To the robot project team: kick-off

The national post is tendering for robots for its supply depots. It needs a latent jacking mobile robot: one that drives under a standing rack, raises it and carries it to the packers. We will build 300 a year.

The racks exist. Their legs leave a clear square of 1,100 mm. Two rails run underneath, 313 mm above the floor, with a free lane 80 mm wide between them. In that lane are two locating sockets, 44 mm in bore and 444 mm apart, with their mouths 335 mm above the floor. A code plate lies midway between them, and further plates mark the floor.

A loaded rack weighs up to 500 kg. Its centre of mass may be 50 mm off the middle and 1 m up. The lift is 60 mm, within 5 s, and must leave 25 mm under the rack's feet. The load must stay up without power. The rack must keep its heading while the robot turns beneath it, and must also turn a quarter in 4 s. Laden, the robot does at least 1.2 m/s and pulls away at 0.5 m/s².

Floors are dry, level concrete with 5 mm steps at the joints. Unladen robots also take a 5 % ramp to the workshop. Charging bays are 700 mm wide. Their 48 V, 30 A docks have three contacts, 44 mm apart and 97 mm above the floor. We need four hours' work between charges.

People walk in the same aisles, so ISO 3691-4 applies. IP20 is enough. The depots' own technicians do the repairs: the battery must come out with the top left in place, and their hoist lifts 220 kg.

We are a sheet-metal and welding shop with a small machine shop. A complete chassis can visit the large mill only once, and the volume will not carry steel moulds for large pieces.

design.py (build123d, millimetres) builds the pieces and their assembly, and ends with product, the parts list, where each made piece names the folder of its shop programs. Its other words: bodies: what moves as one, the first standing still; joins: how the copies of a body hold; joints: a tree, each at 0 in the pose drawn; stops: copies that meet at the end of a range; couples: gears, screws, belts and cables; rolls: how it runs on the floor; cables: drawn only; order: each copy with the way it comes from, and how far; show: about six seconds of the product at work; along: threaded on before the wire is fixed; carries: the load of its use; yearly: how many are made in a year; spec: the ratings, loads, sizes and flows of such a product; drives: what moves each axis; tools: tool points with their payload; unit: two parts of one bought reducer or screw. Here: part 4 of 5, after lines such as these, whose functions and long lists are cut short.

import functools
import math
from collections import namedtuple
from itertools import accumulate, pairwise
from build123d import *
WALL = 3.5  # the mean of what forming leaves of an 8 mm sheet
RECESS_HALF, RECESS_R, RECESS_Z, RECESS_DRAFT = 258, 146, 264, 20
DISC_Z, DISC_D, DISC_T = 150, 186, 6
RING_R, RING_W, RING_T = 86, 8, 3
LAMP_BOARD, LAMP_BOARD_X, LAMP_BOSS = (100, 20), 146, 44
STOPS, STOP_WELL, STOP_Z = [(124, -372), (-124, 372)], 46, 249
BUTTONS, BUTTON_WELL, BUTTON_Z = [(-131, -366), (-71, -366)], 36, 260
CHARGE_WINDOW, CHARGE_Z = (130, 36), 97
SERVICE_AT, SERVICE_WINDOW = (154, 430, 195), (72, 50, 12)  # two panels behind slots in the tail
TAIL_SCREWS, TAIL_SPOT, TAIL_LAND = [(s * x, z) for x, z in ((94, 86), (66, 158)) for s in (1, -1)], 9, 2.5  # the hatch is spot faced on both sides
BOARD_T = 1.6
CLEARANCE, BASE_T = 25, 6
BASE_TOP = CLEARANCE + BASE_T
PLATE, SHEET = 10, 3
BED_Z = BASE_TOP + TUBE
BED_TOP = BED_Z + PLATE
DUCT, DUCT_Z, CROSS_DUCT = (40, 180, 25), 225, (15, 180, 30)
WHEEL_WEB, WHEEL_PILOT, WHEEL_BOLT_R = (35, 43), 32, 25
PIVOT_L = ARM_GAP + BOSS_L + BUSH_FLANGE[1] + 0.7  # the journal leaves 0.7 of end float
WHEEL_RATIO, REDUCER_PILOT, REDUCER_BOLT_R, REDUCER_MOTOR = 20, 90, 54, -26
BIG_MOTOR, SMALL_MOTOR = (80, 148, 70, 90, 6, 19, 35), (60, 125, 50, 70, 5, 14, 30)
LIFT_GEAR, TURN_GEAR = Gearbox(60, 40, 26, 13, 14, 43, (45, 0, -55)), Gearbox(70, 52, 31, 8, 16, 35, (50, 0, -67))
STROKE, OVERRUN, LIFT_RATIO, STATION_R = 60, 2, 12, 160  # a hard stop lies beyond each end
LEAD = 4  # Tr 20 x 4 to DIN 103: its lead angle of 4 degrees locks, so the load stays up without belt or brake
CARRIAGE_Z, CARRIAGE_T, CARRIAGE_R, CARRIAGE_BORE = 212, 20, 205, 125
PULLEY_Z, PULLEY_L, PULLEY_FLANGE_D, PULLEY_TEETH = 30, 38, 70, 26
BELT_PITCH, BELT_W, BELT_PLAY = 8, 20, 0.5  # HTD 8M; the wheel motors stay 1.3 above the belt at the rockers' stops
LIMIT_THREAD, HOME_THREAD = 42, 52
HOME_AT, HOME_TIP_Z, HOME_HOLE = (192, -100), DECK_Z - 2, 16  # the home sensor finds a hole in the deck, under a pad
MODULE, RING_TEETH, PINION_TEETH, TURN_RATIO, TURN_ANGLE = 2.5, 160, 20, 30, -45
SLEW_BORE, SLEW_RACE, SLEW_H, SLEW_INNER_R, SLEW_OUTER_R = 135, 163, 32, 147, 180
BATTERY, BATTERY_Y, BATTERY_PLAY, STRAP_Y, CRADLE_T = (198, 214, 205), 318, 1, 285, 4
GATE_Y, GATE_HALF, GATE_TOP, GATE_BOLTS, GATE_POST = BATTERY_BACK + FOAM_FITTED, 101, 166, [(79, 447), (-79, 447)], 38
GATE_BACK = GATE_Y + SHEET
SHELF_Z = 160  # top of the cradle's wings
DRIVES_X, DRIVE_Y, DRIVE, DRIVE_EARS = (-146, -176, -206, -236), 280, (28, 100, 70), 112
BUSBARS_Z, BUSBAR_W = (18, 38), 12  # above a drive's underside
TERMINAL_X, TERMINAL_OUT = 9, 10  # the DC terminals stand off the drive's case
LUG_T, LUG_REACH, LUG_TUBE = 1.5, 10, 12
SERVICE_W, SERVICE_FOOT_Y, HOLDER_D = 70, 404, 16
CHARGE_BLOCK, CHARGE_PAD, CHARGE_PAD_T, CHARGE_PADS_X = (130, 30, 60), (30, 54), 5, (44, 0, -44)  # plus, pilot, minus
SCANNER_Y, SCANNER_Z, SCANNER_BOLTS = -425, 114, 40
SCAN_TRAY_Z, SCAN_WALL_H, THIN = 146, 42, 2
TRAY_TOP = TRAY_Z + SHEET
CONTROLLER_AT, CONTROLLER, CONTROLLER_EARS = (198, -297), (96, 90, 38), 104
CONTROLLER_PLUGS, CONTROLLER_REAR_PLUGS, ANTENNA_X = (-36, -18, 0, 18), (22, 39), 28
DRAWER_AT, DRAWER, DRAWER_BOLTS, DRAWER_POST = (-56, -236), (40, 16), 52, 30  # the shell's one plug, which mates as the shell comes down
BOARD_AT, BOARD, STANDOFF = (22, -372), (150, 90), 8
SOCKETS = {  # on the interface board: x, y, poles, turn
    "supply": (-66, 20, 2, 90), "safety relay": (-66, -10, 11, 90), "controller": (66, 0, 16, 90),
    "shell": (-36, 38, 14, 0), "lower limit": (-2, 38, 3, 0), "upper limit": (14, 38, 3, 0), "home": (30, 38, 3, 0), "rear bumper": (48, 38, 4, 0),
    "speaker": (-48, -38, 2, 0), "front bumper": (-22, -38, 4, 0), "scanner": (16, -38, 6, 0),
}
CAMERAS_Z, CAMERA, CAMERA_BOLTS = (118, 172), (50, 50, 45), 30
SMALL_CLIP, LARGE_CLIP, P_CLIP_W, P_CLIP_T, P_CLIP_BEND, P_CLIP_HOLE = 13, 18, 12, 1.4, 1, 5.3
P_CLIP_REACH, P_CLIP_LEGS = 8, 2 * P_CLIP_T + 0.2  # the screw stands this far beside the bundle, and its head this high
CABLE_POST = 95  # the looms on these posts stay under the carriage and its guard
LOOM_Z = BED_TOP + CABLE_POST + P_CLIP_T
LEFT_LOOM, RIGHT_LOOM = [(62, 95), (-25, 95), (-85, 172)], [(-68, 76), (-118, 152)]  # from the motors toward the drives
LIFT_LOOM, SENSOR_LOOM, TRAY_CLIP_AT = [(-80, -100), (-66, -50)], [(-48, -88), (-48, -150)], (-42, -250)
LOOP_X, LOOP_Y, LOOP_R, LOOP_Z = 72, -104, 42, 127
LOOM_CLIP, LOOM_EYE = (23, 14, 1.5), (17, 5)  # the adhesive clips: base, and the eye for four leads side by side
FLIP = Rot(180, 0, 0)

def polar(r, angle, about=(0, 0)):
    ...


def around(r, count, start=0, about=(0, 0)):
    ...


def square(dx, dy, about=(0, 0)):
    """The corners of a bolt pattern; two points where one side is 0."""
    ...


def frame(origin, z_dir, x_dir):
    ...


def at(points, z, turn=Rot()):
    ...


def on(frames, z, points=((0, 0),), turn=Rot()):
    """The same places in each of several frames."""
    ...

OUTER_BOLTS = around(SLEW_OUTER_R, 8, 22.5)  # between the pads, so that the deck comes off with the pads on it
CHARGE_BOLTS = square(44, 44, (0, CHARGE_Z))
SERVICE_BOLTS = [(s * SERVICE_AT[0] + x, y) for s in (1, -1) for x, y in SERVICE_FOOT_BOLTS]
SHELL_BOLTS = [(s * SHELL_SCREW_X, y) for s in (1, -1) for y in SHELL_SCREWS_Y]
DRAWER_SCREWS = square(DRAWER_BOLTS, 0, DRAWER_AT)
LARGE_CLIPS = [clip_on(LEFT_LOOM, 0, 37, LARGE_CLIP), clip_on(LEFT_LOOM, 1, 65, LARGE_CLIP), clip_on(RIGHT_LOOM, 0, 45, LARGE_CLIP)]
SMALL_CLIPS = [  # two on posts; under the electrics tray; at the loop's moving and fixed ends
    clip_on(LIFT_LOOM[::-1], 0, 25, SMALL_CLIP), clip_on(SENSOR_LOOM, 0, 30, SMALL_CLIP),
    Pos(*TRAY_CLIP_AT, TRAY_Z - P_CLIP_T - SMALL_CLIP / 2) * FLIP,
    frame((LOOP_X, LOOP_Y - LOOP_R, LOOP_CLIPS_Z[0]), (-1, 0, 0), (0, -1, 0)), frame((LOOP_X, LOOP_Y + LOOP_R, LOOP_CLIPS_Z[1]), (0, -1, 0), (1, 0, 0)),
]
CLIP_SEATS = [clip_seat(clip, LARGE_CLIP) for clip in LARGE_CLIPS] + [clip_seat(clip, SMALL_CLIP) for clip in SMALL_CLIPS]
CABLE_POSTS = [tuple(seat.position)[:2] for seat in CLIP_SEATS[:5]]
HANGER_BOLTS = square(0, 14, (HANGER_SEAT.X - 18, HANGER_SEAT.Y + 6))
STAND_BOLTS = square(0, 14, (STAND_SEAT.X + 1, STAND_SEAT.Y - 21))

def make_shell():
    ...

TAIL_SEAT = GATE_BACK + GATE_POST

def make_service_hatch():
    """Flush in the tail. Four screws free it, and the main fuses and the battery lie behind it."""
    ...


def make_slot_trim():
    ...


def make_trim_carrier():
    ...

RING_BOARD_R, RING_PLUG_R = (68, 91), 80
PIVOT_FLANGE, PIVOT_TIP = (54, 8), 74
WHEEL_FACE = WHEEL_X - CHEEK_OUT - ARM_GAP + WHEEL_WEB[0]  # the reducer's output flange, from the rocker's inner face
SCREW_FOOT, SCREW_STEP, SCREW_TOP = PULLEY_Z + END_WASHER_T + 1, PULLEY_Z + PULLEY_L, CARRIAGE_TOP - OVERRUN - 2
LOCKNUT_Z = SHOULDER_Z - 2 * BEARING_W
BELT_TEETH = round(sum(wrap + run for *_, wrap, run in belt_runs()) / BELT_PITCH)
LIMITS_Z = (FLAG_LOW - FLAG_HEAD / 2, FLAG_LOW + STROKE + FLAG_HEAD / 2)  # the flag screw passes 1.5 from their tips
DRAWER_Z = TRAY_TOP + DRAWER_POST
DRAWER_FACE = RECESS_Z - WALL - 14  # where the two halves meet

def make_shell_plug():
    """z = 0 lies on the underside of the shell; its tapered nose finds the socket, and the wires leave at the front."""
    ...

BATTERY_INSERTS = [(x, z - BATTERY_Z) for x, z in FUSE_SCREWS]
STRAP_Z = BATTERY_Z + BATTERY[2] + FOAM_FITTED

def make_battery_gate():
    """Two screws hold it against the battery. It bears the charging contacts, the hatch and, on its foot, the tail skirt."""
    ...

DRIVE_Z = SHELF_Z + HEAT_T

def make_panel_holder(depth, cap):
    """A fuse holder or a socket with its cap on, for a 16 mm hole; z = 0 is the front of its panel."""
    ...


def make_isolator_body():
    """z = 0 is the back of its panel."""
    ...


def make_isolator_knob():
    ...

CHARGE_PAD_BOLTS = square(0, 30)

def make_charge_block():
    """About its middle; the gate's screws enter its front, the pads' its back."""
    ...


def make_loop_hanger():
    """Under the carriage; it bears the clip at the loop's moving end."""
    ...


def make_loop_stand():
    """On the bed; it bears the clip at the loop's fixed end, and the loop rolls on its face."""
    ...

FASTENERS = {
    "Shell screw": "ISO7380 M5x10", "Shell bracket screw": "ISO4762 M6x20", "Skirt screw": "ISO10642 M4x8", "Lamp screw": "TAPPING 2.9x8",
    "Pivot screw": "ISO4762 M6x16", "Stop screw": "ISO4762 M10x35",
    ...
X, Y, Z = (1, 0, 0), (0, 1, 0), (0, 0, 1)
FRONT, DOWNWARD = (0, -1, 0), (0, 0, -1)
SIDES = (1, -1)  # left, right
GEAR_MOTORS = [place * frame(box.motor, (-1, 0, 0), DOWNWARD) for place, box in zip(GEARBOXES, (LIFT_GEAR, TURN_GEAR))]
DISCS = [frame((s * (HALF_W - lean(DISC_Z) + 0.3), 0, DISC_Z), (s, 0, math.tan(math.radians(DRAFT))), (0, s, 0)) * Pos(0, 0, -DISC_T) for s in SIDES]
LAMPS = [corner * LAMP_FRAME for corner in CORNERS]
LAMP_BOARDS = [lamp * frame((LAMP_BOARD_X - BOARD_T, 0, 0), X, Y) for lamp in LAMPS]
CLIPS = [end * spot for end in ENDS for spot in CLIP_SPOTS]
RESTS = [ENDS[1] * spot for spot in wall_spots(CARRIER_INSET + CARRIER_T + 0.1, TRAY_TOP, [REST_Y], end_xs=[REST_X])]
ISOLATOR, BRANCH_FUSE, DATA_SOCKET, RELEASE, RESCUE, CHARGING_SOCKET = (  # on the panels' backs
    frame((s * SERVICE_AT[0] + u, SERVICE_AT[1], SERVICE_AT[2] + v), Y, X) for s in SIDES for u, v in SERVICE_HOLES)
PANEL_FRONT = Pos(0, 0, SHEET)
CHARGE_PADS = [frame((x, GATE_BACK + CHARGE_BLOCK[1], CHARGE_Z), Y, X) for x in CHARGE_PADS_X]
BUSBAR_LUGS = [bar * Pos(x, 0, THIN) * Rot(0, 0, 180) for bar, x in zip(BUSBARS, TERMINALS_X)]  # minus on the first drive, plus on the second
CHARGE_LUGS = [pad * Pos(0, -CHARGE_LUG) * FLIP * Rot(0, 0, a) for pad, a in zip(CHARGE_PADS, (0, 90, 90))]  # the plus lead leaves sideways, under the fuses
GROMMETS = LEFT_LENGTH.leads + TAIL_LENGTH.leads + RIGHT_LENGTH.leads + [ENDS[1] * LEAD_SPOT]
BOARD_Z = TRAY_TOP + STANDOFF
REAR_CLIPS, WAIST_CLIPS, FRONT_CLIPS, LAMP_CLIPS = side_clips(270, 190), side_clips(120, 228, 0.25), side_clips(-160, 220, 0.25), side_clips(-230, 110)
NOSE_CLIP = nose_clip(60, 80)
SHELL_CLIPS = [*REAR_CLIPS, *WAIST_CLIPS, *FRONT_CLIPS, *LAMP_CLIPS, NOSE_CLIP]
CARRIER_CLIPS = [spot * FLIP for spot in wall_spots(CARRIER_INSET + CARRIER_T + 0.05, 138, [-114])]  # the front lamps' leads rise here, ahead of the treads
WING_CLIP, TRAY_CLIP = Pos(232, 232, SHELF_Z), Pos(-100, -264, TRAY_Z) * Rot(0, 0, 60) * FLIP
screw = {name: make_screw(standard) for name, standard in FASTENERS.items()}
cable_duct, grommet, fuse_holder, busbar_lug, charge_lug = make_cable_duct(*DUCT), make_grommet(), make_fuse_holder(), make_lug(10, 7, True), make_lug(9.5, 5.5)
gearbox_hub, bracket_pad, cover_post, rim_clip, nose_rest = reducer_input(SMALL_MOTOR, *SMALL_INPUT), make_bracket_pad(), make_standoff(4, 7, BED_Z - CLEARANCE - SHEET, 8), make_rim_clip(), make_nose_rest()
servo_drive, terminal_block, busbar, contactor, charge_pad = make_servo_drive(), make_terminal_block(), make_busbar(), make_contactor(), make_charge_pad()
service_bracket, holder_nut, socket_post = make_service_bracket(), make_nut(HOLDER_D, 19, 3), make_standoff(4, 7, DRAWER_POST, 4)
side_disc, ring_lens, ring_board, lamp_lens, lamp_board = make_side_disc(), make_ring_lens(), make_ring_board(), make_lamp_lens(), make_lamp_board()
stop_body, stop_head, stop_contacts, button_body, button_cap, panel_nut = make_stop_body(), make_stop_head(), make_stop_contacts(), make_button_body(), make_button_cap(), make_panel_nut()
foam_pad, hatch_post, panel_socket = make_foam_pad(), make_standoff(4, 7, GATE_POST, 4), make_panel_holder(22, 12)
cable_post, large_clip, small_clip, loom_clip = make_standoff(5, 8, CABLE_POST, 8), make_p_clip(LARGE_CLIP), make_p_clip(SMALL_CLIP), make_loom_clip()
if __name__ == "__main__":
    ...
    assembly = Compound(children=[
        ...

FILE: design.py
        *[Pos(s * SERVICE_AT[0], 0) * service_bracket for s in SIDES],  # Service bracket
        *[p * screw["Service screw"] for p in at(SERVICE_BOLTS, SHELF_Z + SHEET)],  # Service screw
        ISOLATOR * make_isolator_body(),  # Isolator body-1
        ISOLATOR * make_isolator_knob(),  # Isolator knob-1
        ISOLATOR * PANEL_FRONT * FLIP * panel_nut,  # Isolator nut-1
        BRANCH_FUSE * PANEL_FRONT * make_panel_holder(40, 10),  # Branch fuse holder-1
        BRANCH_FUSE * FLIP * holder_nut,  # Branch fuse nut-1
        RELEASE * PANEL_FRONT * button_body,  # Brake release body-1
        RELEASE * PANEL_FRONT * button_cap,  # Brake release cap-1
        RELEASE * panel_nut,  # Brake release nut-1
        RESCUE * PANEL_FRONT * panel_socket,  # Rescue socket-1
        RESCUE * FLIP * holder_nut,  # Rescue socket nut-1
        CHARGING_SOCKET * PANEL_FRONT * panel_socket,  # Charging socket-1
        CHARGING_SOCKET * FLIP * holder_nut,  # Charging socket nut-1
        DATA_SOCKET * PANEL_FRONT * panel_socket,  # Data socket-1
        DATA_SOCKET * FLIP * holder_nut,  # Data socket nut-1
        Location() * make_battery_gate(),  # Battery gate-1
        *[p * screw["Gate screw"] for p in at(GATE_BOLTS, BASE_TOP + SHEET)],  # Gate screw
        *[frame((x, GATE_BACK, z), Y, X) * hatch_post for x, z in TAIL_SCREWS],  # Hatch post
        Location() * make_service_hatch(),  # Service hatch-1
        *[frame((x, TAIL_SEAT + TAIL_LAND, z), Y, X) * screw["Hatch screw"] for x, z in TAIL_SCREWS],  # Hatch screw
        Pos(0, GATE_BACK + CHARGE_BLOCK[1] / 2, CHARGE_Z) * make_charge_block(),  # Charge block-1
        *[frame((x, GATE_Y, z), FRONT, X) * screw["Charge block screw"] for x, z in CHARGE_BOLTS],  # Charge block screw
        *[p * charge_pad for p in CHARGE_PADS],  # Charge pad
        *[p * screw["Charge pad screw"] for p in on(CHARGE_PADS, CHARGE_PAD_T, CHARGE_PAD_BOLTS)],  # Charge pad screw
        *[p * charge_lug for p in CHARGE_LUGS],  # Charge lug
        *[p * screw["Charge lug screw"] for p in on(CHARGE_LUGS, LUG_T)],  # Charge lug screw

        *[p * cable_post for p in at(CABLE_POSTS, BED_TOP)],  # Cable post
        Location() * make_loop_hanger(),  # Loop hanger-1
        Location() * make_loop_stand(),  # Loop stand-1
        *[p * screw["Loop screw"] for p in at(HANGER_BOLTS, CARRIAGE_Z - SHEET, FLIP) + at(STAND_BOLTS, BED_TOP + SHEET)],  # Loop screw
        *[p * large_clip for p in on(LARGE_CLIPS, -LARGE_CLIP / 2 - P_CLIP_T)],  # Large P-clip
        *[p * small_clip for p in on(SMALL_CLIPS, -SMALL_CLIP / 2 - P_CLIP_T)],  # Small P-clip
        *[p * screw["Clip screw"] for p in on(CLIP_SEATS, P_CLIP_LEGS)],  # Clip screw
        *[p * loom_clip for p in (WING_CLIP, TRAY_CLIP, *CARRIER_CLIPS, *SHELL_CLIPS)],  # Loom clip

        Location() * make_shell(),  # Shell-1
        *[p * screw["Shell screw"] for p in at(SHELL_BOLTS, RECESS_Z)],  # Shell screw
        Location() * make_trim_carrier(),  # Trim carrier-1
        Location() * make_slot_trim(),  # Slot trim-1
        *[p * nose_rest for p in RESTS],  # Nose rest
        *[p * rim_clip for p in CLIPS],  # Rim clip
        Pos(*DRAWER_AT, RECESS_Z - WALL) * make_shell_plug(),  # Shell plug-1
        *[p * screw["Plug screw"] for p in at(DRAWER_SCREWS, RECESS_Z)],  # Plug screw
        *[p * side_disc for p in DISCS],  # Side disc
        *[p * ring_lens for p in on(DISCS, DISC_T - RING_T)],  # Ring lens
        *[p * ring_board for p in on(DISCS, -BOARD_T)],  # Ring board
        *[p * lamp_lens for p in LAMPS],  # Lamp lens
        *[p * lamp_board for p in LAMP_BOARDS],  # Lamp board
        *[p * screw["Lamp screw"] for p in on(LAMP_BOARDS, 0, square(2 * LAMP_BOSS, 0), FLIP)],  # Lamp screw
        *[p * stop_body for p in at(STOPS, STOP_Z)],  # Stop button body
        *[p * stop_head for p in at(STOPS, STOP_Z)],  # Stop button head
        *[p * panel_nut for p in at(STOPS, STOP_Z - WALL)],  # Stop button nut
        *[p * stop_contacts for p in at(STOPS, STOP_Z, Rot(0, 0, 90))],  # Stop button contacts
        *[p * button_body for p in at(BUTTONS, BUTTON_Z)],  # Push button body
        *[p * button_cap for p in at(BUTTONS, BUTTON_Z)],  # Push button cap
        *[p * panel_nut for p in at(BUTTONS, BUTTON_Z - WALL)],  # Push button nut
    ])

# ---------------------------------------------------------------- cables


def cable(d, colour, *corners, rides=("frame", 0)):
    """A cable by the corners of its way, each bent to 3.4 diameters. Its first corners may ride on a moving body."""
    corners = [Vector(tuple(p)) for p in corners]
    ways = [(b - a).normalized() for a, b in pairwise(corners)]
    legs = [3.4 * d * math.tan(math.radians(u.get_angle(v)) / 2) for u, v in pairwise(ways)]
    marks = [(0, corners[0], ways[0])]
    for k, leg in enumerate(legs, 1):
        marks += [(k, corners[k] - ways[k - 1] * leg, ways[k - 1]), (k, corners[k] + ways[k] * leg, ways[k])]
    marks.append((len(ways), corners[-1], ways[-1]))
    marks = [m for n, m in enumerate(marks) if n in (0, len(marks) - 1) or min((m[1] - other[1]).length for other in (marks[n - 1], marks[-1])) > 2]
    return {"d": d, "finish": f"{colour} rubber", "through": [[rides[0] if k < rides[1] else "frame", [round(v, 1) for v in p], [round(v, 3) for v in way]] for k, p, way in marks]}


def socket(name):
    x, y, *_ = SOCKETS[name]
    return BOARD_AT[0] + x, BOARD_AT[1] + y, BOARD_Z + BOARD_T + 7


def lamp_plug(k):
    return (LAMP_BOARDS[k] * Pos(-4, 0, -3)).position


def ring_plug(k):
    return (DISCS[k] * Pos(0, RING_PLUG_R, -BOARD_T - 6.6)).position


def motor_plug(place, k, out=0):
    """On a small motor: the power plug, then the encoder's; or a point this far out from it."""
    return (place * Pos(20 * k - 10, SMALL_MOTOR[0] / 2 + 6, 53 - SMALL_MOTOR[1] + out)).position


def drive_plug(k, n):
    """n: motor, encoder, and the three rows of the rear plug."""
    side = 1 if n > 1 else -1
    return DRIVES_X[k] - 9 * side, DRIVE_Y + (DRIVE[1] / 2 + 8) * side, DRIVE_Z + (22, 44, 51, 58, 65)[n]


def lug_end(place):
    return (place * Pos(LUG_REACH, 0, LUG_TUBE)).position


def charge_lug_end(k):
    return (CHARGE_LUGS[k] * Pos(LUG_REACH + LUG_TUBE, 0, 3.25)).position


def shell_pin(column, row):
    """On the front of the shell's plug."""
    return DRAWER_AT[0] + 8 * (column - 2), DRAWER_AT[1] - DRAWER[1] / 2, DRAWER_FACE + 3 + 6 * row


def controller_plug(k):
    """Four on its side, then two on its back."""
    x, y = [*((-CONTROLLER[0] / 2 - 10, y) for y in CONTROLLER_PLUGS), *((x, CONTROLLER[1] / 2 + 10) for x in CONTROLLER_REAR_PLUGS)][k]
    return CONTROLLER_AT[0] + x, CONTROLLER_AT[1] + y, TRAY_TOP + 18


def lane(loom, d, side, up):
    """The corners of one cable's place in a loom, whose clips have this diameter."""
    corners = [Vector(*p, LOOM_Z + d / 2 + up) for p in loom]
    rights = [(b - a).normalized().cross(Vector(Z)) for a, b in pairwise(corners)]
    return [p + (u + v) * side / (1 + u.dot(v)) for p, u, v in zip(corners, rights[:1] + rights, rights + rights[-1:])]


def via(clip, side, up, *along):
    """Corners on one cable's place in a clip."""
    return [(clip * Pos(side, s, up)).position for s in along]


def eye(clip, k, before=14, after=14):
    """Through the k-th of the four places in an adhesive clip."""
    return via(clip, 4 * k - 6, LOOM_CLIP[2] + LOOM_EYE[1] / 2, -before, after)


def loop(u, v, top, rise):
    """Down through the carriage's clip, round the U, and up through the bed's; u lies across the U, and v outward in it."""
    r = LOOP_R + v
    return [(LOOP_X + u, LOOP_Y - r, top), *((LOOP_X + u, *polar(r / math.cos(math.pi / 8), 202.5 + 45 * k, (LOOP_Y, LOOP_Z))) for k in range(4)), (LOOP_X + u, LOOP_Y + r, rise)]


def duct(x, z, way=-1):
    """Through a side duct, to the front unless the way is 1."""
    return [(x, s * way * (DUCT[1] / 2 + 10), z) for s in (-1, 1)]


def across(y, way=-1):
    """Through the duct on the battery's strap, to the right unless the way is 1."""
    return [(s * way * (CROSS_DUCT[1] / 2 + 8), y, STRAP_Z + THIN + CROSS_DUCT[0] / 2) for s in (-1, 1)]


def mirrored(corners):
    """The same way on the right."""
    return [(-x, y, z) for x, y, z in corners]


def link(a, b):
    """From one grommet to the next, behind the skirts."""
    return [(grommet * Pos(0, 0, z)).position for grommet, z in ((a, 0), (a, -20), (b, -20), (b, 0))]


def sensor_loom(side, up):
    """From the cameras to the front: through the clip on its post, and the one under the electrics tray."""
    return lane(SENSOR_LOOM, SMALL_CLIP, side, up) + via(SMALL_CLIPS[2], -side, -up, -16, 12)


def shell_run(k):
    """Forward along the shell's left wall, over the side disc and some 40 above the tread."""
    return [*eye(WAIST_CLIPS[0], k, after=12), *((281 - 3 * (k == 0), y, 250 - 4 * k) for y in (60, -60)), *eye(FRONT_CLIPS[0], k)]


REAR_LAMP_RUN = [(236, 387, 118), (268, 340, 128), *eye(REAR_CLIPS[0], 1, 18), *shell_run(1)]
FRONT_LAMP_RUN = [(236, -387, 118), (271, -342, 110), *eye(LAMP_CLIPS[0], 1, 10, 10)[::-1], *eye(CARRIER_CLIPS[0], 1, 76, 28)[::-1], *eye(FRONT_CLIPS[0], 3)[1:]]

# Rails
#   48 V, 40 A rated, 100 A peak, 10 mm2: battery, 60 A fuse, isolator, two contactors in series, plus busbar, four servo drives; back by the minus busbar.
#   Charging, 30 A, 6 mm2: battery, 40 A fuse, the isolator's second pole, plus pad. The pads are dead until the dock's own voltage on the pilot pad closes the battery's relay.
#   That needs no controller and wakes a flat pack, which goes to sleep at 10 %. Off the dock, a hand charger plugs into the charging socket, on the battery's fused 5 A inlet.
#   48 V, 2.8 A, by the 5 A branch fuse: tapped before the contactors for the converter, so the controller, the drives' logic and the encoders stay on through every stop.
#   24 V, 5 A, from the converter: 1.6 A to the interface board (controller, cameras, scanner, sensors, lamps), 2.7 A by the safety relay (drives' logic, coils, brakes).
# Ways
#   Between the cheeks the cables lie in P-clips on posts, and the carriage's three hang in a U between two clips. The long ones lie in the side ducts and the cross duct, the shell's in clips.
#   Each stays 7 or more from what moves past it. The battery slides out backward once its plug is pulled and two leads are off its fuse holders; the gate's leads part at plugs.
# Loads
#   Wheel motors, 20 A rated, 52 A peak: drives 1 (left) and 4 (right). Turn and lift motors, 11 A rated, limited to 18 A: drives 2 and 3. Orange cables, with a pair for the brake.
#   Brakes, 24 V 0.4 A: each drive's brake output. Encoders: each drive's encoder input, green cables. The violet links carry CAN, 24 V, quick stop, torque off, brake supply and release from drive to drive.
#   Stop buttons and bumpers: two chains on the interface board, to an input of the safety relay that only the reset button resets. The three rear bumpers are linked in series.
#   The scanner's near zone: a second input, which resets itself when the way is clear. The robot reverses only to dock, at 0.1 m/s.
#   Either input first makes the drives ramp down; 1.5 s later the relay takes off their torque and lets the brakes fall, and the chains also drop both contactors.
#   Brake release, in the tail: a hold-to-run button on a third input of the safety relay, with no wire of its own to a drive. The relay first runs its stop, and then frees the wheel brakes;
#   they fall again when the button is let go or a stop device trips. With a flat battery, a pack in the rescue socket feeds the relay and the brakes through the button.
#   Limit and home sensors, start button and the scanner's far zone: inputs of the controller, by way of the interface board. The scanner's ranges go to it by Ethernet, the cameras' codes by RS485.
#   Data socket, in the tail: the controller's second Ethernet port, which also reaches the drives and the battery by CAN.
#   Lamps, 20 mA a string, and rings, 24 strings of 2 mA each: three transistors on the interface board, by the shell's plug. Speaker: the controller. There is no fan: the drives stand on a heat plate.
CABLES = [
    # power
    cable(7, "red", (-16, 437, 212), (22, 437, 212)),  # battery plus to fuse
    cable(7, "red", (70, 440, 210), (103, 440, 210), (109, 358, 211), (155, 359, 208), (155, 386, 208)),  # fuse to isolator
    cable(7, "red", (140, 395, 215), (140, 395, 244), (168, 312, 247), (168, 312, 222)),  # isolator to first contactor
    cable(7, "red", (168, 282, 215), (168, 264, 215)),  # first to second contactor
    cable(7, "red", (168, 240, 222), (168, 240, 258), (134, 294.5, 251.5), *across(294.5)[1:], (-202, 341, 254), (-203, 380, 235), (-177, 376, 204),
            lug_end(BUSBAR_LUGS[1])),  # second contactor to plus busbar
    cable(7, "black", (-72, 443, 199), (-92, 443, 199), (-123, 407, 189), (-147, 363, 184), lug_end(BUSBAR_LUGS[0])),  # battery minus to minus busbar
    # charging
    cable(6, "red", (-16, 441, 200), (-8, 441, 200), (14, 441, 186), (22, 441, 186)),  # battery to charging fuse
    cable(6, "red", (70, 438, 182), (101, 438, 182), (111, 364, 182), (150, 365, 182), (150, 386, 182)),  # charging fuse to isolator
    cable(6, "red", (152, 386, 195), (152, 364, 195), (111, 363, 198), (110, 435, 177), (89, 456.8, 134), charge_lug_end(0)),  # isolator to plus pad
    cable(6, "black", (-44, 443, 194), (-44, 443, 187), (-44, 456.8, 163), charge_lug_end(2)),  # battery to minus pad
    cable(4, "white", (-22, 443, 194), (-22, 443, 187), (0, 456.8, 163), charge_lug_end(1)),  # battery to pilot pad
    cable(4, "red", (-132, 411, 207), (-132, 400, 207), (-108, 394, 209), (-100, 431, 213), (-83, 444, 217), (-72, 444, 217)),  # charging socket to battery
    # motors
    cable(8, "orange", (79, 10, 153), (79, 10, 184), *lane(LEFT_LOOM, LARGE_CLIP, 4, -3), (-137, 204, 188), drive_plug(0, 0), rides=("left rocker", 1)),  # left wheel motor and brake
    cable(6, "green", (79, -10, 153), (79, -10, 199), (80, 62, 192), *lane(LEFT_LOOM, LARGE_CLIP, 3.5, 4.5), (-111, 184, 186), (-137, 211, 210), drive_plug(0, 1),
            rides=("left rocker", 1)),  # left wheel encoder
    cable(8, "orange", (-79, 10, 153), (-79, 10, 187), *lane(RIGHT_LOOM, LARGE_CLIP, -4, -3), (-227, 205, 188), drive_plug(3, 0), rides=("right rocker", 1)),  # right wheel motor and brake
    cable(6, "green", (-79, -10, 153), (-79, -10, 199), *lane(RIGHT_LOOM, LARGE_CLIP, -3.5, 4), (-169, 169, 190), (-227, 209, 210), drive_plug(3, 1), rides=("right rocker", 1)),  # right wheel encoder
    cable(7, "orange", motor_plug(GEAR_MOTORS[1], 0), motor_plug(GEAR_MOTORS[1], 0, 34), *loop(3, 0, 167, 228), (57, 30, 198), *lane(LEFT_LOOM, LARGE_CLIP, -4, -3),
            (-167, 206, 188), drive_plug(1, 0), rides=("carriage", 7)),  # turn motor and brake
    cable(6, "green", motor_plug(GEAR_MOTORS[1], 1), motor_plug(GEAR_MOTORS[1], 1, 16), *loop(-3.5, 0, 164, 226), (54, 30, 214),
            *lane(LEFT_LOOM, LARGE_CLIP, -3.5, 4), (-132, 180, 187), (-167, 211, 210), drive_plug(1, 1), rides=("carriage", 7)),  # turn encoder
    cable(7, "orange", motor_plug(GEAR_MOTORS[0], 0), motor_plug(GEAR_MOTORS[0], 0, 20), (-78, -141, 163), *lane(LIFT_LOOM, SMALL_CLIP, 3, 0), (-52, 31, 173),
            *lane(RIGHT_LOOM, LARGE_CLIP, 4, -3), (-197, 208, 188), drive_plug(2, 0)),  # lift motor and brake
    cable(6, "green", motor_plug(GEAR_MOTORS[0], 1), motor_plug(GEAR_MOTORS[0], 1, 16), (-85, -133, 173), *lane(LIFT_LOOM, SMALL_CLIP, -3.5, 0), (-58, 31, 182),
            *lane(RIGHT_LOOM, LARGE_CLIP, 3.5, 4.5), (-156, 179, 190), (-197, 211, 210), drive_plug(2, 1)),  # lift encoder
    # logic supply and stop circuit
    cable(4, "red", (176, 314, 215), (198, 314, 215), (196, 400, 183), (182.5, 400, 183)),  # first contactor to branch fuse
    cable(4, "red", (176, 393, 183), (176, 381, 183), (168, 339, 208), (131, 293, 226), (96, 283, 251.5), across(283)[1], (-134, 261, 246), (-221, 135, 240),
            *duct(-225, 245), (-213, -197, 229), (-200, -230, 222), (-200, -240, 222)),  # 48 V to converter, plus
    cable(4, "black", (-72, 431, 199), (-102, 431, 199), (-111, 330, 195), (-119, 233, 212), (-147, 199, 222), (-223, 125, 235), *duct(-225, 237),
            (-208, -226, 212), (-208, -240, 212)),  # 48 V to converter, minus
    cable(4, "red", (-165, -240, 206), (-165, -225, 206), (-135, -225, 206), (-135, -240, 206)),  # 24 V to safety relay
    cable(5, "red", (-165, -330, 222), (-165, -348, 222), (-44, -352, 228), socket("supply")),  # 24 V to interface board
    cable(6, "yellow", socket("safety relay"), (-44, -382, 230), (-85, -378, 231), (-114, -338, 214), (-114, -330, 214)),  # interface board to safety relay
    cable(4, "yellow", (148, 302, 195), (140, 302, 195), (101, 278.5, 251.5), across(278.5)[1], (-136, 251, 247), (-225, 127, 245), *duct(-233, 245),
            (-216, -146, 231), (-126, -234, 222), (-126, -240, 222)),  # coil of first contactor
    cable(4, "yellow", (148, 244, 195), (140, 244, 195), (101, 274, 251.5), across(274)[1], (-132, 242, 242), (-225, 130, 234), *duct(-233, 237), (-219, -132, 225),
            (-116, -234, 222), (-116, -240, 222)),  # coil of second contactor
    cable(6, "yellow", drive_plug(3, 3), (-245, 360, 224), (-212, 357, 254), (-236, 199, 246), *duct(-243, 241), (-211, -159, 216), (-108, -229, 208), (-108, -240, 208)),  # relay to drives
    cable(4, "violet", drive_plug(0, 2), (-155, 354, 217), (-185, 354, 217), drive_plug(1, 2)),  # drive 1 to 2
    cable(4, "violet", drive_plug(1, 3), (-185, 354, 224), (-215, 354, 224), drive_plug(2, 3)),  # drive 2 to 3
    cable(4, "violet", drive_plug(2, 2), (-215, 354, 217), (-245, 354, 217), drive_plug(3, 2)),  # drive 3 to 4
    cable(4, "red", (-132, 411, 183), (-132, 392, 183), (-162, 386, 192), (-162, 403, 192)),  # rescue socket to brake release
    cable(5, "yellow", (-170, 403, 196), (-170, 390, 196), (-228, 370, 192), (-256, 338, 191), (-259, 222, 205), (-253, 128, 236), *duct(-252, 241),
            (-217, -175, 227), (-140, -231, 216), (-140, -240, 216)),  # brake release to safety relay
    # data and sensors
    cable(5, "violet", drive_plug(0, 3), (-155, 356, 224), (-122, 355, 224), (-116, 288, 251.5), across(288, 1)[1], (193, 262, 244), (225, 130, 243),
            *duct(226, 243), (220, -217, 211), controller_plug(4)),  # CAN
    cable(4, "violet", (-72, 431, 217), (-98, 431, 217), (-127, 411, 224), (-155, 379, 231), drive_plug(0, 4)),  # battery's CAN
    cable(4, "green", (176, 411, 207), (176, 397, 207), (227, 296, 168), *eye(WING_CLIP, 1)[::-1], (236, 134, 242), *duct(243, 243), (237, -217, 211), controller_plug(5)),  # data socket to controller
    cable(6, "grey", controller_plug(0), (129, -333, 211), (88, -372, 247), socket("controller")),  # controller to interface board
    cable(5, "grey", (-10, -392, 134), (-10, -385, 134), (-7, -362, 153), (-1, -310, 188), (6, -323, 222), (38, -410, 228), socket("scanner")),  # scanner's supply and zones
    cable(5, "green", (10, -392, 134), (10, -385, 134), (19, -363, 152), (52, -323, 176), (75, -309, 197), (100, -315, 211), controller_plug(1)),  # scanner's Ethernet
    cable(5, "grey", (0, -41, 118), (0, -55, 118), (-41, -68, 153), *sensor_loom(2.5, -3), (-22, -297, 182), (21, -317, 197), (78, -322, 198), (130, -297, 211), controller_plug(2)),  # floor camera
    cable(5, "grey", (0, -41, 172), (0, -51, 172), (-35, -78, 171), *sensor_loom(-2.5, -3), (-3, -291, 184), (27, -310, 195), (64, -313, 203), (125, -279, 211), controller_plug(3)),  # rack camera
    cable(4, "black", (0, -71.5, LIMITS_Z[0]), (0, -58, LIMITS_Z[0]), (-40, -57, 164), *sensor_loom(4, 1.5), (-14, -298, 187), (6, -320, 225), (20, -334, 221), socket("lower limit")),  # lower limit sensor
    cable(4, "black", (0, -71.5, LIMITS_Z[1]), (0, -59, LIMITS_Z[1]), (-25, -56, 186), *sensor_loom(-4, 1.5), (-11, -285, 188), (24, -322, 226), (36, -334, 219), socket("upper limit")),  # upper limit sensor
    cable(4, "black", (*HOME_AT, HOME_TIP_Z - HOME_THREAD - 8), (192, -100, 194), (148, -113, 194), (80, -135, 178), *loop(0, -4.4, 168, 218), (-22, -60, 206),
            (-42, -71, 188), *sensor_loom(0, 4), (-14, -291, 187), (18, -316, 229), (52, -334, 221), socket("home"), rides=("carriage", 9)),  # home sensor
    cable(4, "yellow", GROMMETS[0].position, (268, 184, 42), (269, 264, 140), (261, 273, 164), *eye(WING_CLIP, 2, after=32)[::-1], (236, 123, 229), *duct(234, 237),
            (225, -222, 239), (139, -296, 241), (70, -334, 221), socket("rear bumper")),  # rear bumper
    *[cable(4, "yellow", *link(*GROMMETS[k:k + 2])) for k in (1, 3)],  # to the tail bumper, and on to the right rear one
    cable(4, "yellow", GROMMETS[5].position, (-273, -184, 42), (-213, -245, 104), (-144, -235, 148), *eye(TRAY_CLIP, 1), (-17, -307, 186), (-4, -331, 212),
            (0, -410, 226), socket("front bumper")),  # front bumper
    cable(4, "grey", (-171, -372, 215), (-168, -372, 215), (-26, -410, 225), socket("speaker")),  # speaker
    cable(6, "grey", (*DRAWER_AT, DRAWER_Z), (-56, -236, 201), (-38, -266, 203), (-20, -310, 237), (-14, -334, 230), socket("shell")),  # shell socket to interface board
    # the shell's loom, which lies in clips on its inside and ends in one plug
    cable(4, "grey", (-71, -357, 237), (-71, -354, 237), (-56, -248, 249.5), shell_pin(2, 0)),  # reset button
    cable(4, "grey", (-131, -357, 237), (-131, -344, 237), (-113, -323, 251), (-56, -252, 255.5), shell_pin(2, 1)),  # start button
    cable(4, "yellow", (124, -357.5, 233), (124, -349, 233), (95, -306, 259), *eye(NOSE_CLIP, 3), (-48, -274, 249.5), shell_pin(3, 0)),  # front stop button
    cable(4, "yellow", (-124, 357.5, 233), (-124, 352, 233), (-143, 313, 260), (-253, 192, 252), *mirrored(shell_run(0)), (-211, -218, 256), (-72, -263, 255.5), shell_pin(0, 1)),  # rear stop button
    cable(4, "grey", ring_plug(0), (264, 0, 229.5), (274, -106, 220), *eye(FRONT_CLIPS[0], 2), (240, -236, 247), *eye(NOSE_CLIP, 1, 50), (-48, -263, 255.5), shell_pin(3, 1)),  # left ring
    cable(4, "grey", ring_plug(1), (-264, 0, 229.5), (-275, -111, 219), *mirrored(eye(FRONT_CLIPS[0], 2)), (-223, -242, 249), (-64, -265, 255.5), shell_pin(1, 1)),  # right ring
    cable(4, "grey", lamp_plug(0), *mirrored(FRONT_LAMP_RUN), (-214, -227, 235), (-72, -262, 249.5), shell_pin(0, 0)),  # front right lamp
    cable(4, "grey", lamp_plug(1), *FRONT_LAMP_RUN, (232, -244, 241), *eye(NOSE_CLIP, 2, 50), (-40, -271, 249.5), shell_pin(4, 0)),  # front left lamp
    cable(4, "grey", lamp_plug(2), *REAR_LAMP_RUN, (237, -230, 254), *eye(NOSE_CLIP, 0, 50), (-40, -256, 255.5), shell_pin(4, 1)),  # rear left lamp
    cable(4, "grey", lamp_plug(3), *mirrored(REAR_LAMP_RUN), (-223, -227, 251), (-64, -268, 249.5), shell_pin(1, 0)),  # rear right lamp
]

# ---------------------------------------------------------------- the product


def made(name, material, finish, **more):
    return {name: {"folder": name.lower().replace(" ", "_"), "material": material, "finish": finish, **more}}


def bought(name, unit, material, finish, grams, threads=(), **more):
    return {name: {"bought": unit, "material": material, "finish": finish, "grams": grams, **({"threads": list(threads)} if threads else {}), **more}}


def tapped(d, places, depth, pitch=None, male=False):
    """Threads that run from these places down their z."""
    pitch = pitch or {3: 0.5, 4: 0.7, 5: 0.8, 6: 1, 8: 1.25}[d]
    return [{"male": male, "d": d, "pitch": pitch, "from": point(p), "to": point(p * Pos(0, 0, -depth))} for p in places]


def point(place):
    return [round(v, 3) for v in place.position]


def axis(place, sign=1):
    return [round(sign * v, 5) + 0 for v in place.z_axis.direction]


def set_of(piece, count=1, k=0):
    """The k-th set of so many copies."""
    return [f"{piece}-{k * count + n + 1}" for n in range(count)]


def nth(k, *pieces):
    return [f"{piece}-{k + 1}" for piece in pieces]


def put(copies, way=Z, travel=300):
    return {"put": [copies] if isinstance(copies, str) else copies, "from": list(way), "travel": travel}


def group(name, first, *steps):
    return {"group": name, "steps": [{"put": [first] if isinstance(first, str) else first}, *steps]}


def hinge(name, parent, place, **more):
    return {"name": name, "type": "hinge", "on": parent, "moves": name, "at": point(place), "axis": axis(place), **more}


STEEL, SHEET_STEEL, ALUMINIUM, STAINLESS = "mild steel S235", "steel DC01", "aluminium 6061-T6", "stainless steel 304"
FRAME_PAINT, ZINC = "dark grey paint", "zinc steel"
WHEEL_SERVO = "servo motor 48 V 750 W, 80 frame, 2.4 N m at 3000 rpm, with 24 V brake and 2500-line encoder"
SMALL_SERVO = "servo motor 48 V 400 W, 60 frame, 1.27 N m at 3000 rpm, with 24 V brake and absolute encoder"
WHEEL_REDUCER = f"planetary wheel reducer {WHEEL_RATIO}:1, two stages, with taper roller bearings and lip seal"
LEAD_SCREW = f"self-locking lead screw Tr 20 x {LEAD}, whirled, end machined with a solid thrust collar, with graphite-plugged bronze flange nut"
CASTER_UNIT = "twin-wheel swivel caster 75, polyurethane, 250 kg"
SLEWING_RING, BEARING = f"four-point ball slewing ring, sealed, bore 270, {RING_TEETH} outer teeth of module {MODULE}", "angular contact ball bearing 7202 B, sealed"
STOP_UNIT, BUTTON_UNIT = "low emergency stop button for a 22 mm hole, 39 mm head, twist release, 2 NC 24 V", "lit push button 22 mm, flush, 1 NO, 24 V"
ISOLATOR_UNIT, RELEASE_UNIT = "two-pole battery isolator switch 60 V 100 A, 22 mm panel", "lit momentary push button 22 mm, flush, spring return, 2 NO, 24 V 3 A"
FUSE_UNIT, RESCUE_UNIT = "panel fuse holder for a 16 mm hole, with fuse 6.3 x 32, 125 V DC 5 A", "panel socket for a 16 mm hole, 2 poles, 24 V 5 A, with cap"
CHARGING_UNIT, DATA_UNIT = "keyed panel socket for a 16 mm hole, 3 poles, 125 V 7 A, with cap", "Ethernet panel socket M12 for a 16 mm hole, with cap"
BATTERY_UNIT = ("lithium iron phosphate battery 48 V 40 Ah in a steel case, with protection board, thermistors, CAN, sleep at 10 % charge, "
        "a charging relay that the voltage on its pilot input closes, and a fused 5 A charging inlet")
DRIVE_UNIT = "servo drive 48 V, 20 A rated, 60 A peak, CANopen, with 24 V logic supply, safe torque off, quick stop input, precharge, and brake output with release terminal"
PANEL_THREAD = tapped(22, [Pos()], 4, 1.5)
HOLDER_THREAD, HOLDER_NUT_THREAD = tapped(HOLDER_D, [Pos()], 12, 1, True), tapped(HOLDER_D, [Pos(0, 0, 3)], 3, 1)


def gearbox(name, ratio, box, rating, case_grams, output_grams):
    unit = f"right-angle planetary gearbox {ratio}:1, size {box.size}, keyed shaft, {rating}"
    threads = tapped(5, at(around(box.bolt_r, 4, 45), 0) + on([frame(box.motor, X, Y)], 0, around(SMALL_MOTOR[3] / 2, 4, 45)), 14)
    return {
        **bought(f"{name} gearbox case", unit, "aluminium", "black paint", case_grams, threads),
        **bought(f"{name} gearbox input", unit, "steel", "steel", 50),
        **bought(f"{name} gearbox output", unit, "steel", "steel", output_grams, tapped(5, [Pos(0, 0, box.tip)], 15)),
        **bought(f"{name} motor", SMALL_SERVO, "aluminium", "black paint", 1350),
        **bought(f"{name} rotor", SMALL_SERVO, "steel", "steel", 400),
    }


PIECES = {
    **made("Shell", "ABS", "#1a8fd8 paint"),
    **made("Service hatch", "ABS", "#1a8fd8 paint"),

    **made("Slot trim", STAINLESS, "stainless steel"),
    **made("Trim carrier", "aluminium 5052-H32", "black anodised aluminium"),
    **{k: v for name in ("Skirt", "Left rear skirt", "Right rear skirt", "Tail skirt", "Battery gate") for k, v in made(name, STEEL, "black paint").items()},
    **made("Side disc", "acrylic", "black plastic"),
    **made("Ring lens", "acrylic", "#28e04a plastic"),
    **made("Lamp lens", "PC", "#ff6a28 plastic"),
    **made("Deck", STEEL, ZINC),
    **{k: v for name in ("Side pad", "Pin pad", "Front corner pad", "Rear corner pad") for k, v in made(name, "rubber NBR", "#3d393a rubber").items()},
    **made("Locating pin", "steel C45", "chrome"),
    **made("Window", "PC", "#16181a plastic"),
    **made("Window bezel", SHEET_STEEL, "#6e5a3c paint"),
    **{k: v for name in ("Base plate", "Cheek", "Cross tube", "Bed", "Bracket pad", "Bulkhead", "Skirt lug", "Corner bar", "Tension lug", "Battery cradle",
            "Pivot boss") for k, v in made(name, STEEL, FRAME_PAINT).items()},
    **{k: v for name in ("Rocker", "End beam", "Caster shelf") for k, v in made(name, "structural steel S355", FRAME_PAINT).items()},
    **{k: v for name in ("Shell bracket", "Sensor bracket", "Camera bracket", "Scanner bracket", "Service bracket", "Battery strap", "Lift mount", "Bearing cap",
            "Stop disc", "Stop spacer", "End washer", "Guide foot", "Loop hanger", "Loop stand") for k, v in made(name, STEEL, ZINC).items()},
    **made("Pivot pin", "steel C45", "blackened steel", threads=tapped(16, [Pos(0, 0, PIVOT_TIP)], PIVOT_TIP - PIVOT_L - 3, 2, True)),
    **made("Wheel hub", "cast iron", "cast iron"),
    **made("Tread", "TPU", "dark grey plastic"),
    **{k: v for name in ("Bearing block", "Nut sleeve", "Guide sleeve", "Heat plate") for k, v in made(name, ALUMINIUM, "aluminium").items()},
    **made("Carriage", ALUMINIUM, "aluminium", threads=tapped(12, at([HOME_AT], CARRIAGE_T), CARRIAGE_T, 1)),
    **made("Guide post", "hardened shaft steel", "steel"),
    **made("Pinion", "alloy steel 42CrMo4", "blackened steel"),
    **made("Scan tray", SHEET_STEEL, FRAME_PAINT),
    **made("Scan wall", SHEET_STEEL, "black paint"),
    **made("Electrics tray", SHEET_STEEL, "black paint"),
    **made("Busbar", "copper", "tin"),
    **made("Charge pad", "copper", "silver"),
    **made("Charge block", "acetal (POM)", "black plastic"),
    **{k: v for name in ("Interface board", "Lamp board", "Ring board") for k, v in made(name, "FR4", "green plastic").items()},
    **{k: v for name in ("Ring guard", "Pinion lid") for k, v in made(name, "aluminium 5052-H32", "black anodised aluminium").items()},
    **{k: v for name in ("Belt cover", "Nose rest") for k, v in made(name, "aluminium 5052-H32", "aluminium").items()},
    **made("Rim clip", "PC", "black plastic"),
    **made("Busbar hood", "PA12", "black plastic"),
    **{name: {"bought": standard} for name, standard in FASTENERS.items()},
    "Caster screw": {"bought": "ISO4017 M8x16"},  # a spanner reaches it beside the wheels
    "Pivot nut": {"bought": "ISO7040 M16"},
    "Sensor nut": {"bought": "ISO4035 M12x1"},
    "Dowel": {"bought": "ISO2338 6x16"},
    **bought("Pivot washer", "large or penny washer ISO7093 M16, 50 x 3, zinc steel", "mild steel", ZINC, 41),
    **bought("Grommet", "push-in rubber bush with a cone lip, bore 5, for a 10 mm hole in 3 mm sheet", "rubber", "black rubber", 1),
    **bought("Cable duct", "slotted cable duct 25 x 40 with lid, self-adhesive, cut to length", "PVC", "grey plastic", 42),
    **bought("Cross duct", "slotted cable duct 30 x 15 with lid, self-adhesive, cut to length", "PVC", "grey plastic", 28),
    **bought("Large P-clip", "nylon P-clip 18 mm, 12 wide, M5, black", "PA6", "black plastic", 1.8),
    **bought("Small P-clip", "nylon P-clip 13 mm, 12 wide, M5, black", "PA6", "black plastic", 1.4),
    **bought("Loom clip", "self-adhesive nylon cable clip, eye 17 x 5", "PA6", "black plastic", 1),
    **bought("Cable post", "male-female hexagon standoff M5 x 95 + 8, 8 across flats, steel", "steel", ZINC, 41, tapped(5, [Pos()], 8, male=True) + tapped(5, [Pos(0, 0, CABLE_POST)], 10)),
    **bought("Hatch post", "male-female hexagon standoff M4 x 38 + 4, 7 across flats, steel", "steel", ZINC, 12, tapped(4, [Pos()], 4, male=True) + tapped(4, [Pos(0, 0, GATE_POST)], 8)),
    **bought("Foam pad", "cellular EPDM strip 30 x 3 with a polyethylene slip face, self-adhesive, cut to length", "foam", "black rubber", 3),
    **bought("Busbar lug", "angled tubular cable lug 10 mm2, M4", "copper", "tin", 5),
    **bought("Charge lug", "tubular cable lug 6 mm2, M4", "copper", "tin", 3),
    **bought("Thrust washer", "thrust washer 25 x 44 x 1.5, hardened", "steel", "steel", 12),
    **bought("Inner bush", "flanged bronze bush 25 x 32 x 20, flange 39 x 3.5, oil-impregnated", "bronze", "bronze", 55),
    **bought("Outer bush", "flanged bronze bush 25 x 32 x 20, flange 39 x 3.5, oil-impregnated", "bronze", "bronze", 55),
    **bought("Stop bush", "polyurethane buffer sleeve 24 x 30 x 20, 90 Shore A", "polyurethane rubber", "#c8862a rubber", 6),
    **{k: v for name, grams in (("Bumper", 380), ("Left rear bumper", 156), ("Right rear bumper", 156), ("Tail bumper", 67))
            for k, v in bought(name, "safety switch edge 26 x 11, EPDM, two channels, self-adhesive, cut to length", "rubber EPDM", "black rubber", grams).items()},
    **bought("Caster plate", CASTER_UNIT, "steel", ZINC, 380),
    **bought("Caster fork", CASTER_UNIT, "steel", ZINC, 470),
    **bought("Caster wheels", CASTER_UNIT, "polyurethane", "#c8862a plastic", 520),
    **bought("Wheel motor", WHEEL_SERVO, "aluminium", "black paint", 2500),
    **bought("Wheel rotor", WHEEL_SERVO, "steel", "steel", 850),
    **bought("Wheel reducer case", WHEEL_REDUCER, "steel", "black paint", 2100, tapped(8, at(around(REDUCER_BOLT_R, 6), 0), 12) + tapped(6,
            at(around(BIG_MOTOR[3] / 2, 4, 45), REDUCER_MOTOR, FLIP), 15)),
    **bought("Wheel reducer input", WHEEL_REDUCER, "steel", "steel", 140),
    **bought("Wheel reducer output", WHEEL_REDUCER, "steel", "steel", 1100, tapped(6, at(around(WHEEL_BOLT_R, 8), WHEEL_FACE), 15)),
    **gearbox("Lift", LIFT_RATIO, LIFT_GEAR, "40 N m", 1250, 480),
    **gearbox("Turn", TURN_RATIO, TURN_GEAR, "taper roller bearings, 55 N m, 150 N m at a stop, 2800 N radial", 1900, 650),
    **bought("Lead screw", LEAD_SCREW, "steel", "steel", 345, tapped(15, [Pos(0, 0, LOCKNUT_Z)], LOCKNUT_Z - SCREW_STEP, 1, True) + tapped(5, at([(0, 0)], SCREW_FOOT, FLIP), 15)),
    **bought("Lead nut", LEAD_SCREW, "bronze", "bronze", 310),
    **bought("Locknut", "bearing locknut M15 x 1, self-locking", "steel", "blackened steel", 18, tapped(15, [Pos()], 8, 1)),
    **bought("Bearing inner ring", BEARING, "steel", "steel", 24),
    **bought("Bearing outer ring", BEARING, "steel", "steel", 21),
    **bought("Ball bush", "flanged linear ball bush LMF25, sealed", "steel", "steel", 340),
    **bought("Screw pulley", f"timing pulley HTD {BELT_PITCH}M, {PULLEY_TEETH} teeth, {BELT_W} wide, bore 12 with keyway and counterbore", "aluminium", "aluminium", 200),
    **bought("Drive pulley", f"timing pulley HTD {BELT_PITCH}M, {PULLEY_TEETH} teeth, {BELT_W} wide, one flange, bore 14 with keyway and counterbore", "aluminium", "aluminium", 195),
    **bought("Belt", f"timing belt HTD {BELT_TEETH * BELT_PITCH}-{BELT_PITCH}M-{BELT_W}, glass cords, working pull 620 N", "rubber", "black rubber", 130),
    **bought("Slewing ring inner", SLEWING_RING, "steel", "steel", 6100),
    **bought("Slewing ring outer", SLEWING_RING, "steel", "steel", 9300, tapped(6, at(OUTER_BOLTS, SLEW_H), 15)),
    **bought("Limit sensor", "inductive proximity sensor M12 x 1, 4 mm, 24 V PNP", "brass", "chrome", 25, tapped(12, [Pos()], LIMIT_THREAD, 1, True)),
    **bought("Home sensor", "inductive proximity sensor M12 x 1, long body, 4 mm, 24 V PNP, normally closed", "brass", "chrome", 30, tapped(12, [Pos()], HOME_THREAD, 1, True)),
    **bought("Camera", "code reading camera with infrared ring light, 24 V 4 W, RS485", "aluminium", "black paint", 190,
            tapped(4, on([frame((0, CAMERA[1] / 2, 0), Y, X)], 0, square(CAMERA_BOLTS, 0)), 10)),
    **bought("Scanner", "laser obstacle scanner 270 degrees, 10 m, 24 V 4 W, Ethernet, two stop-zone outputs and a warning output", "PC", "black plastic", 140,
            tapped(3, at(square(SCANNER_BOLTS, 24, (0, -8)), 0, FLIP), 7)),
    **bought("Tray post", "male-female hexagon standoff M6 x 115 + 6, 10 across flats, steel", "steel", ZINC, 77,
            tapped(6, [Pos()], BASE_T, male=True) + tapped(6, [Pos(0, 0, SCAN_TRAY_Z - BASE_TOP)], 12)),
    **bought("Standoff", "brass board pillar M3 x 8 with stud", "brass", "brass", 2, tapped(3, [Pos()], 4, male=True) + tapped(3, [Pos(0, 0, STANDOFF)], 6)),
    **bought("Cover post", "male-female hexagon standoff M4 x 33 + 8, 7 across flats, steel", "steel", ZINC, 11,
            tapped(4, [Pos()], 8, male=True) + tapped(4, [Pos(0, 0, BED_Z - CLEARANCE - SHEET)], 8)),
    **bought("Socket post", "male-female hexagon standoff M4 x 30 + 4, 7 across flats, steel", "steel", ZINC, 10, tapped(4, [Pos()], 4, male=True) + tapped(4, [Pos(0, 0, DRAWER_POST)], 8)),
    **bought("Shell socket", "floating drawer connector socket, 16 poles, 24 V 3 A", "PA6", "black plastic", 18),
    **bought("Shell plug", "drawer connector plug, 16 poles, 24 V 3 A, with threaded inserts", "PA6", "black plastic", 16, tapped(4, at(square(DRAWER_BOLTS, 0), 0), 7)),
    **bought("Rail", "top-hat rail 35 x 7.5 to IEC 60715", "steel", ZINC, 42),
    **bought("Converter", "DC converter 48 V to 24 V 120 W, current limited, rail mounting", "PC", "grey plastic", 420),
    **bought("Safety relay", "programmable safety relay 24 V, two-channel inputs with manual or automatic reset, 2 instant and 4 delayed outputs of 2 A, rail mounting", "PC", "yellow plastic", 290),
    **bought("Controller", "navigation controller 24 V 15 W with inertial sensor, WLAN, CAN, two Ethernet and two RS485 ports, a 3 W speaker output and 24 V inputs and outputs", "aluminium", "aluminium", 520,
            tapped(6, on([frame((-12, -CONTROLLER[1] / 2, 20), FRONT, X)], 0, square(2 * ANTENNA_X, 0)), 6, 0.7)),
    **bought("Antenna", "WLAN stub antenna, SMA", "PVC", "black plastic", 6, tapped(6, [Pos()], 5, 0.7, True)),
    **bought("Speaker", "speaker 52 mm, 8 ohm 3 W", "steel", "black paint", 70),
    **bought("Battery", BATTERY_UNIT, "steel", "black paint", 19500, tapped(4, [frame((x, BATTERY[1] / 2, z), Y, X) for x, z in BATTERY_INSERTS], 6)),
    **bought("Servo drive", DRIVE_UNIT, "aluminium", "black paint", 370),
    **bought("Terminal block", DRIVE_UNIT, "PA6", "green plastic", 10, tapped(4, [frame((TERMINAL_X, DRIVE[1] / 2 + TERMINAL_OUT, z), Y, X) for z in BUSBARS_Z], 7)),
    **bought("Fuse holder", "bolt-down fuse holder with fuse 58 V 60 A", "PA6", "black plastic", 60),
    **bought("Charge fuse holder", "bolt-down fuse holder with fuse 58 V 40 A", "PA6", "black plastic", 60),
    **bought("Branch fuse holder", FUSE_UNIT, "PA6", "black plastic", 14, HOLDER_THREAD),
    **bought("Branch fuse nut", FUSE_UNIT, "PA6", "black plastic", 1, HOLDER_NUT_THREAD),
    **bought("Rescue socket", RESCUE_UNIT, "brass", "chrome", 20, HOLDER_THREAD),
    **bought("Rescue socket nut", RESCUE_UNIT, "brass", "chrome", 3, HOLDER_NUT_THREAD),
    **bought("Charging socket", CHARGING_UNIT, "brass", "chrome", 20, HOLDER_THREAD),
    **bought("Charging socket nut", CHARGING_UNIT, "brass", "chrome", 3, HOLDER_NUT_THREAD),
    **bought("Data socket", DATA_UNIT, "brass", "chrome", 20, HOLDER_THREAD),
    **bought("Data socket nut", DATA_UNIT, "brass", "chrome", 3, HOLDER_NUT_THREAD),
    **bought("Brake release body", RELEASE_UNIT, "stainless steel", "stainless steel", 30, tapped(22, [Pos()], 16, 1.5, True)),
    **bought("Brake release cap", RELEASE_UNIT, "PC", "yellow plastic", 2),
    **bought("Brake release nut", RELEASE_UNIT, "brass", "chrome", 4, PANEL_THREAD),
    **bought("Contactor", "DC contactor 60 V 100 A, coil 24 V 3 W", "PA6", "black plastic", 210),
    **bought("Isolator body", ISOLATOR_UNIT, "PA6", "black plastic", 120, tapped(22, [Pos(0, 0, 10)], 10, 1.5, True)),
    **bought("Isolator knob", ISOLATOR_UNIT, "PA6", "red plastic", 8),
    **bought("Isolator nut", ISOLATOR_UNIT, "PA6", "black plastic", 2, PANEL_THREAD),
    **bought("Stop button body", STOP_UNIT, "PA6", "black plastic", 14, tapped(22, [Pos()], 13, 1.5, True)),
    **bought("Stop button head", STOP_UNIT, "PA6", "#d23a30 plastic", 14),
    **bought("Stop button nut", STOP_UNIT, "PA6", "grey plastic", 4, PANEL_THREAD),
    **bought("Stop button contacts", STOP_UNIT, "PA6", "grey plastic", 28),
    **bought("Push button body", BUTTON_UNIT, "stainless steel", "stainless steel", 30, tapped(22, [Pos()], 16, 1.5, True)),
    **bought("Push button cap", BUTTON_UNIT, "PC", "white plastic", 2),
    **bought("Push button nut", BUTTON_UNIT, "brass", "chrome", 4, PANEL_THREAD),
}

HANDS, ARMS, LIFT_SCREWS = ("left", "right"), ("left rocker", "right rocker", "end beam"), ("front screw", "left screw", "right screw")
CASTER_NAMES, CASTER_ARMS = ("rear left", "rear right", "front left", "front right"), (*ARMS, ARMS[2])
STOP_NAMES, BUTTON_NAMES = ("front stop button", "rear stop button"), ("start button", "reset button")
PADS = [copy for name in ("Side pad", "Pin pad", "Front corner pad", "Rear corner pad") for copy in set_of(name, 2)]
SKIRTS, SKIRT_GROMMETS = ("Left rear skirt-1", "Tail skirt-1", "Right rear skirt-1", "Skirt-1"), ((0, 1), (2, 3), (4,), (5,))
BUMPERS = ("Left rear bumper-1", "Tail bumper-1", "Right rear bumper-1", "Bumper-1")
RACES = ["Slewing ring inner-1", "Slewing ring outer-1"]


def caster_fixed(k):
    return nth(k, "Caster shelf", "Caster plate") + set_of("Caster screw", 4, k)
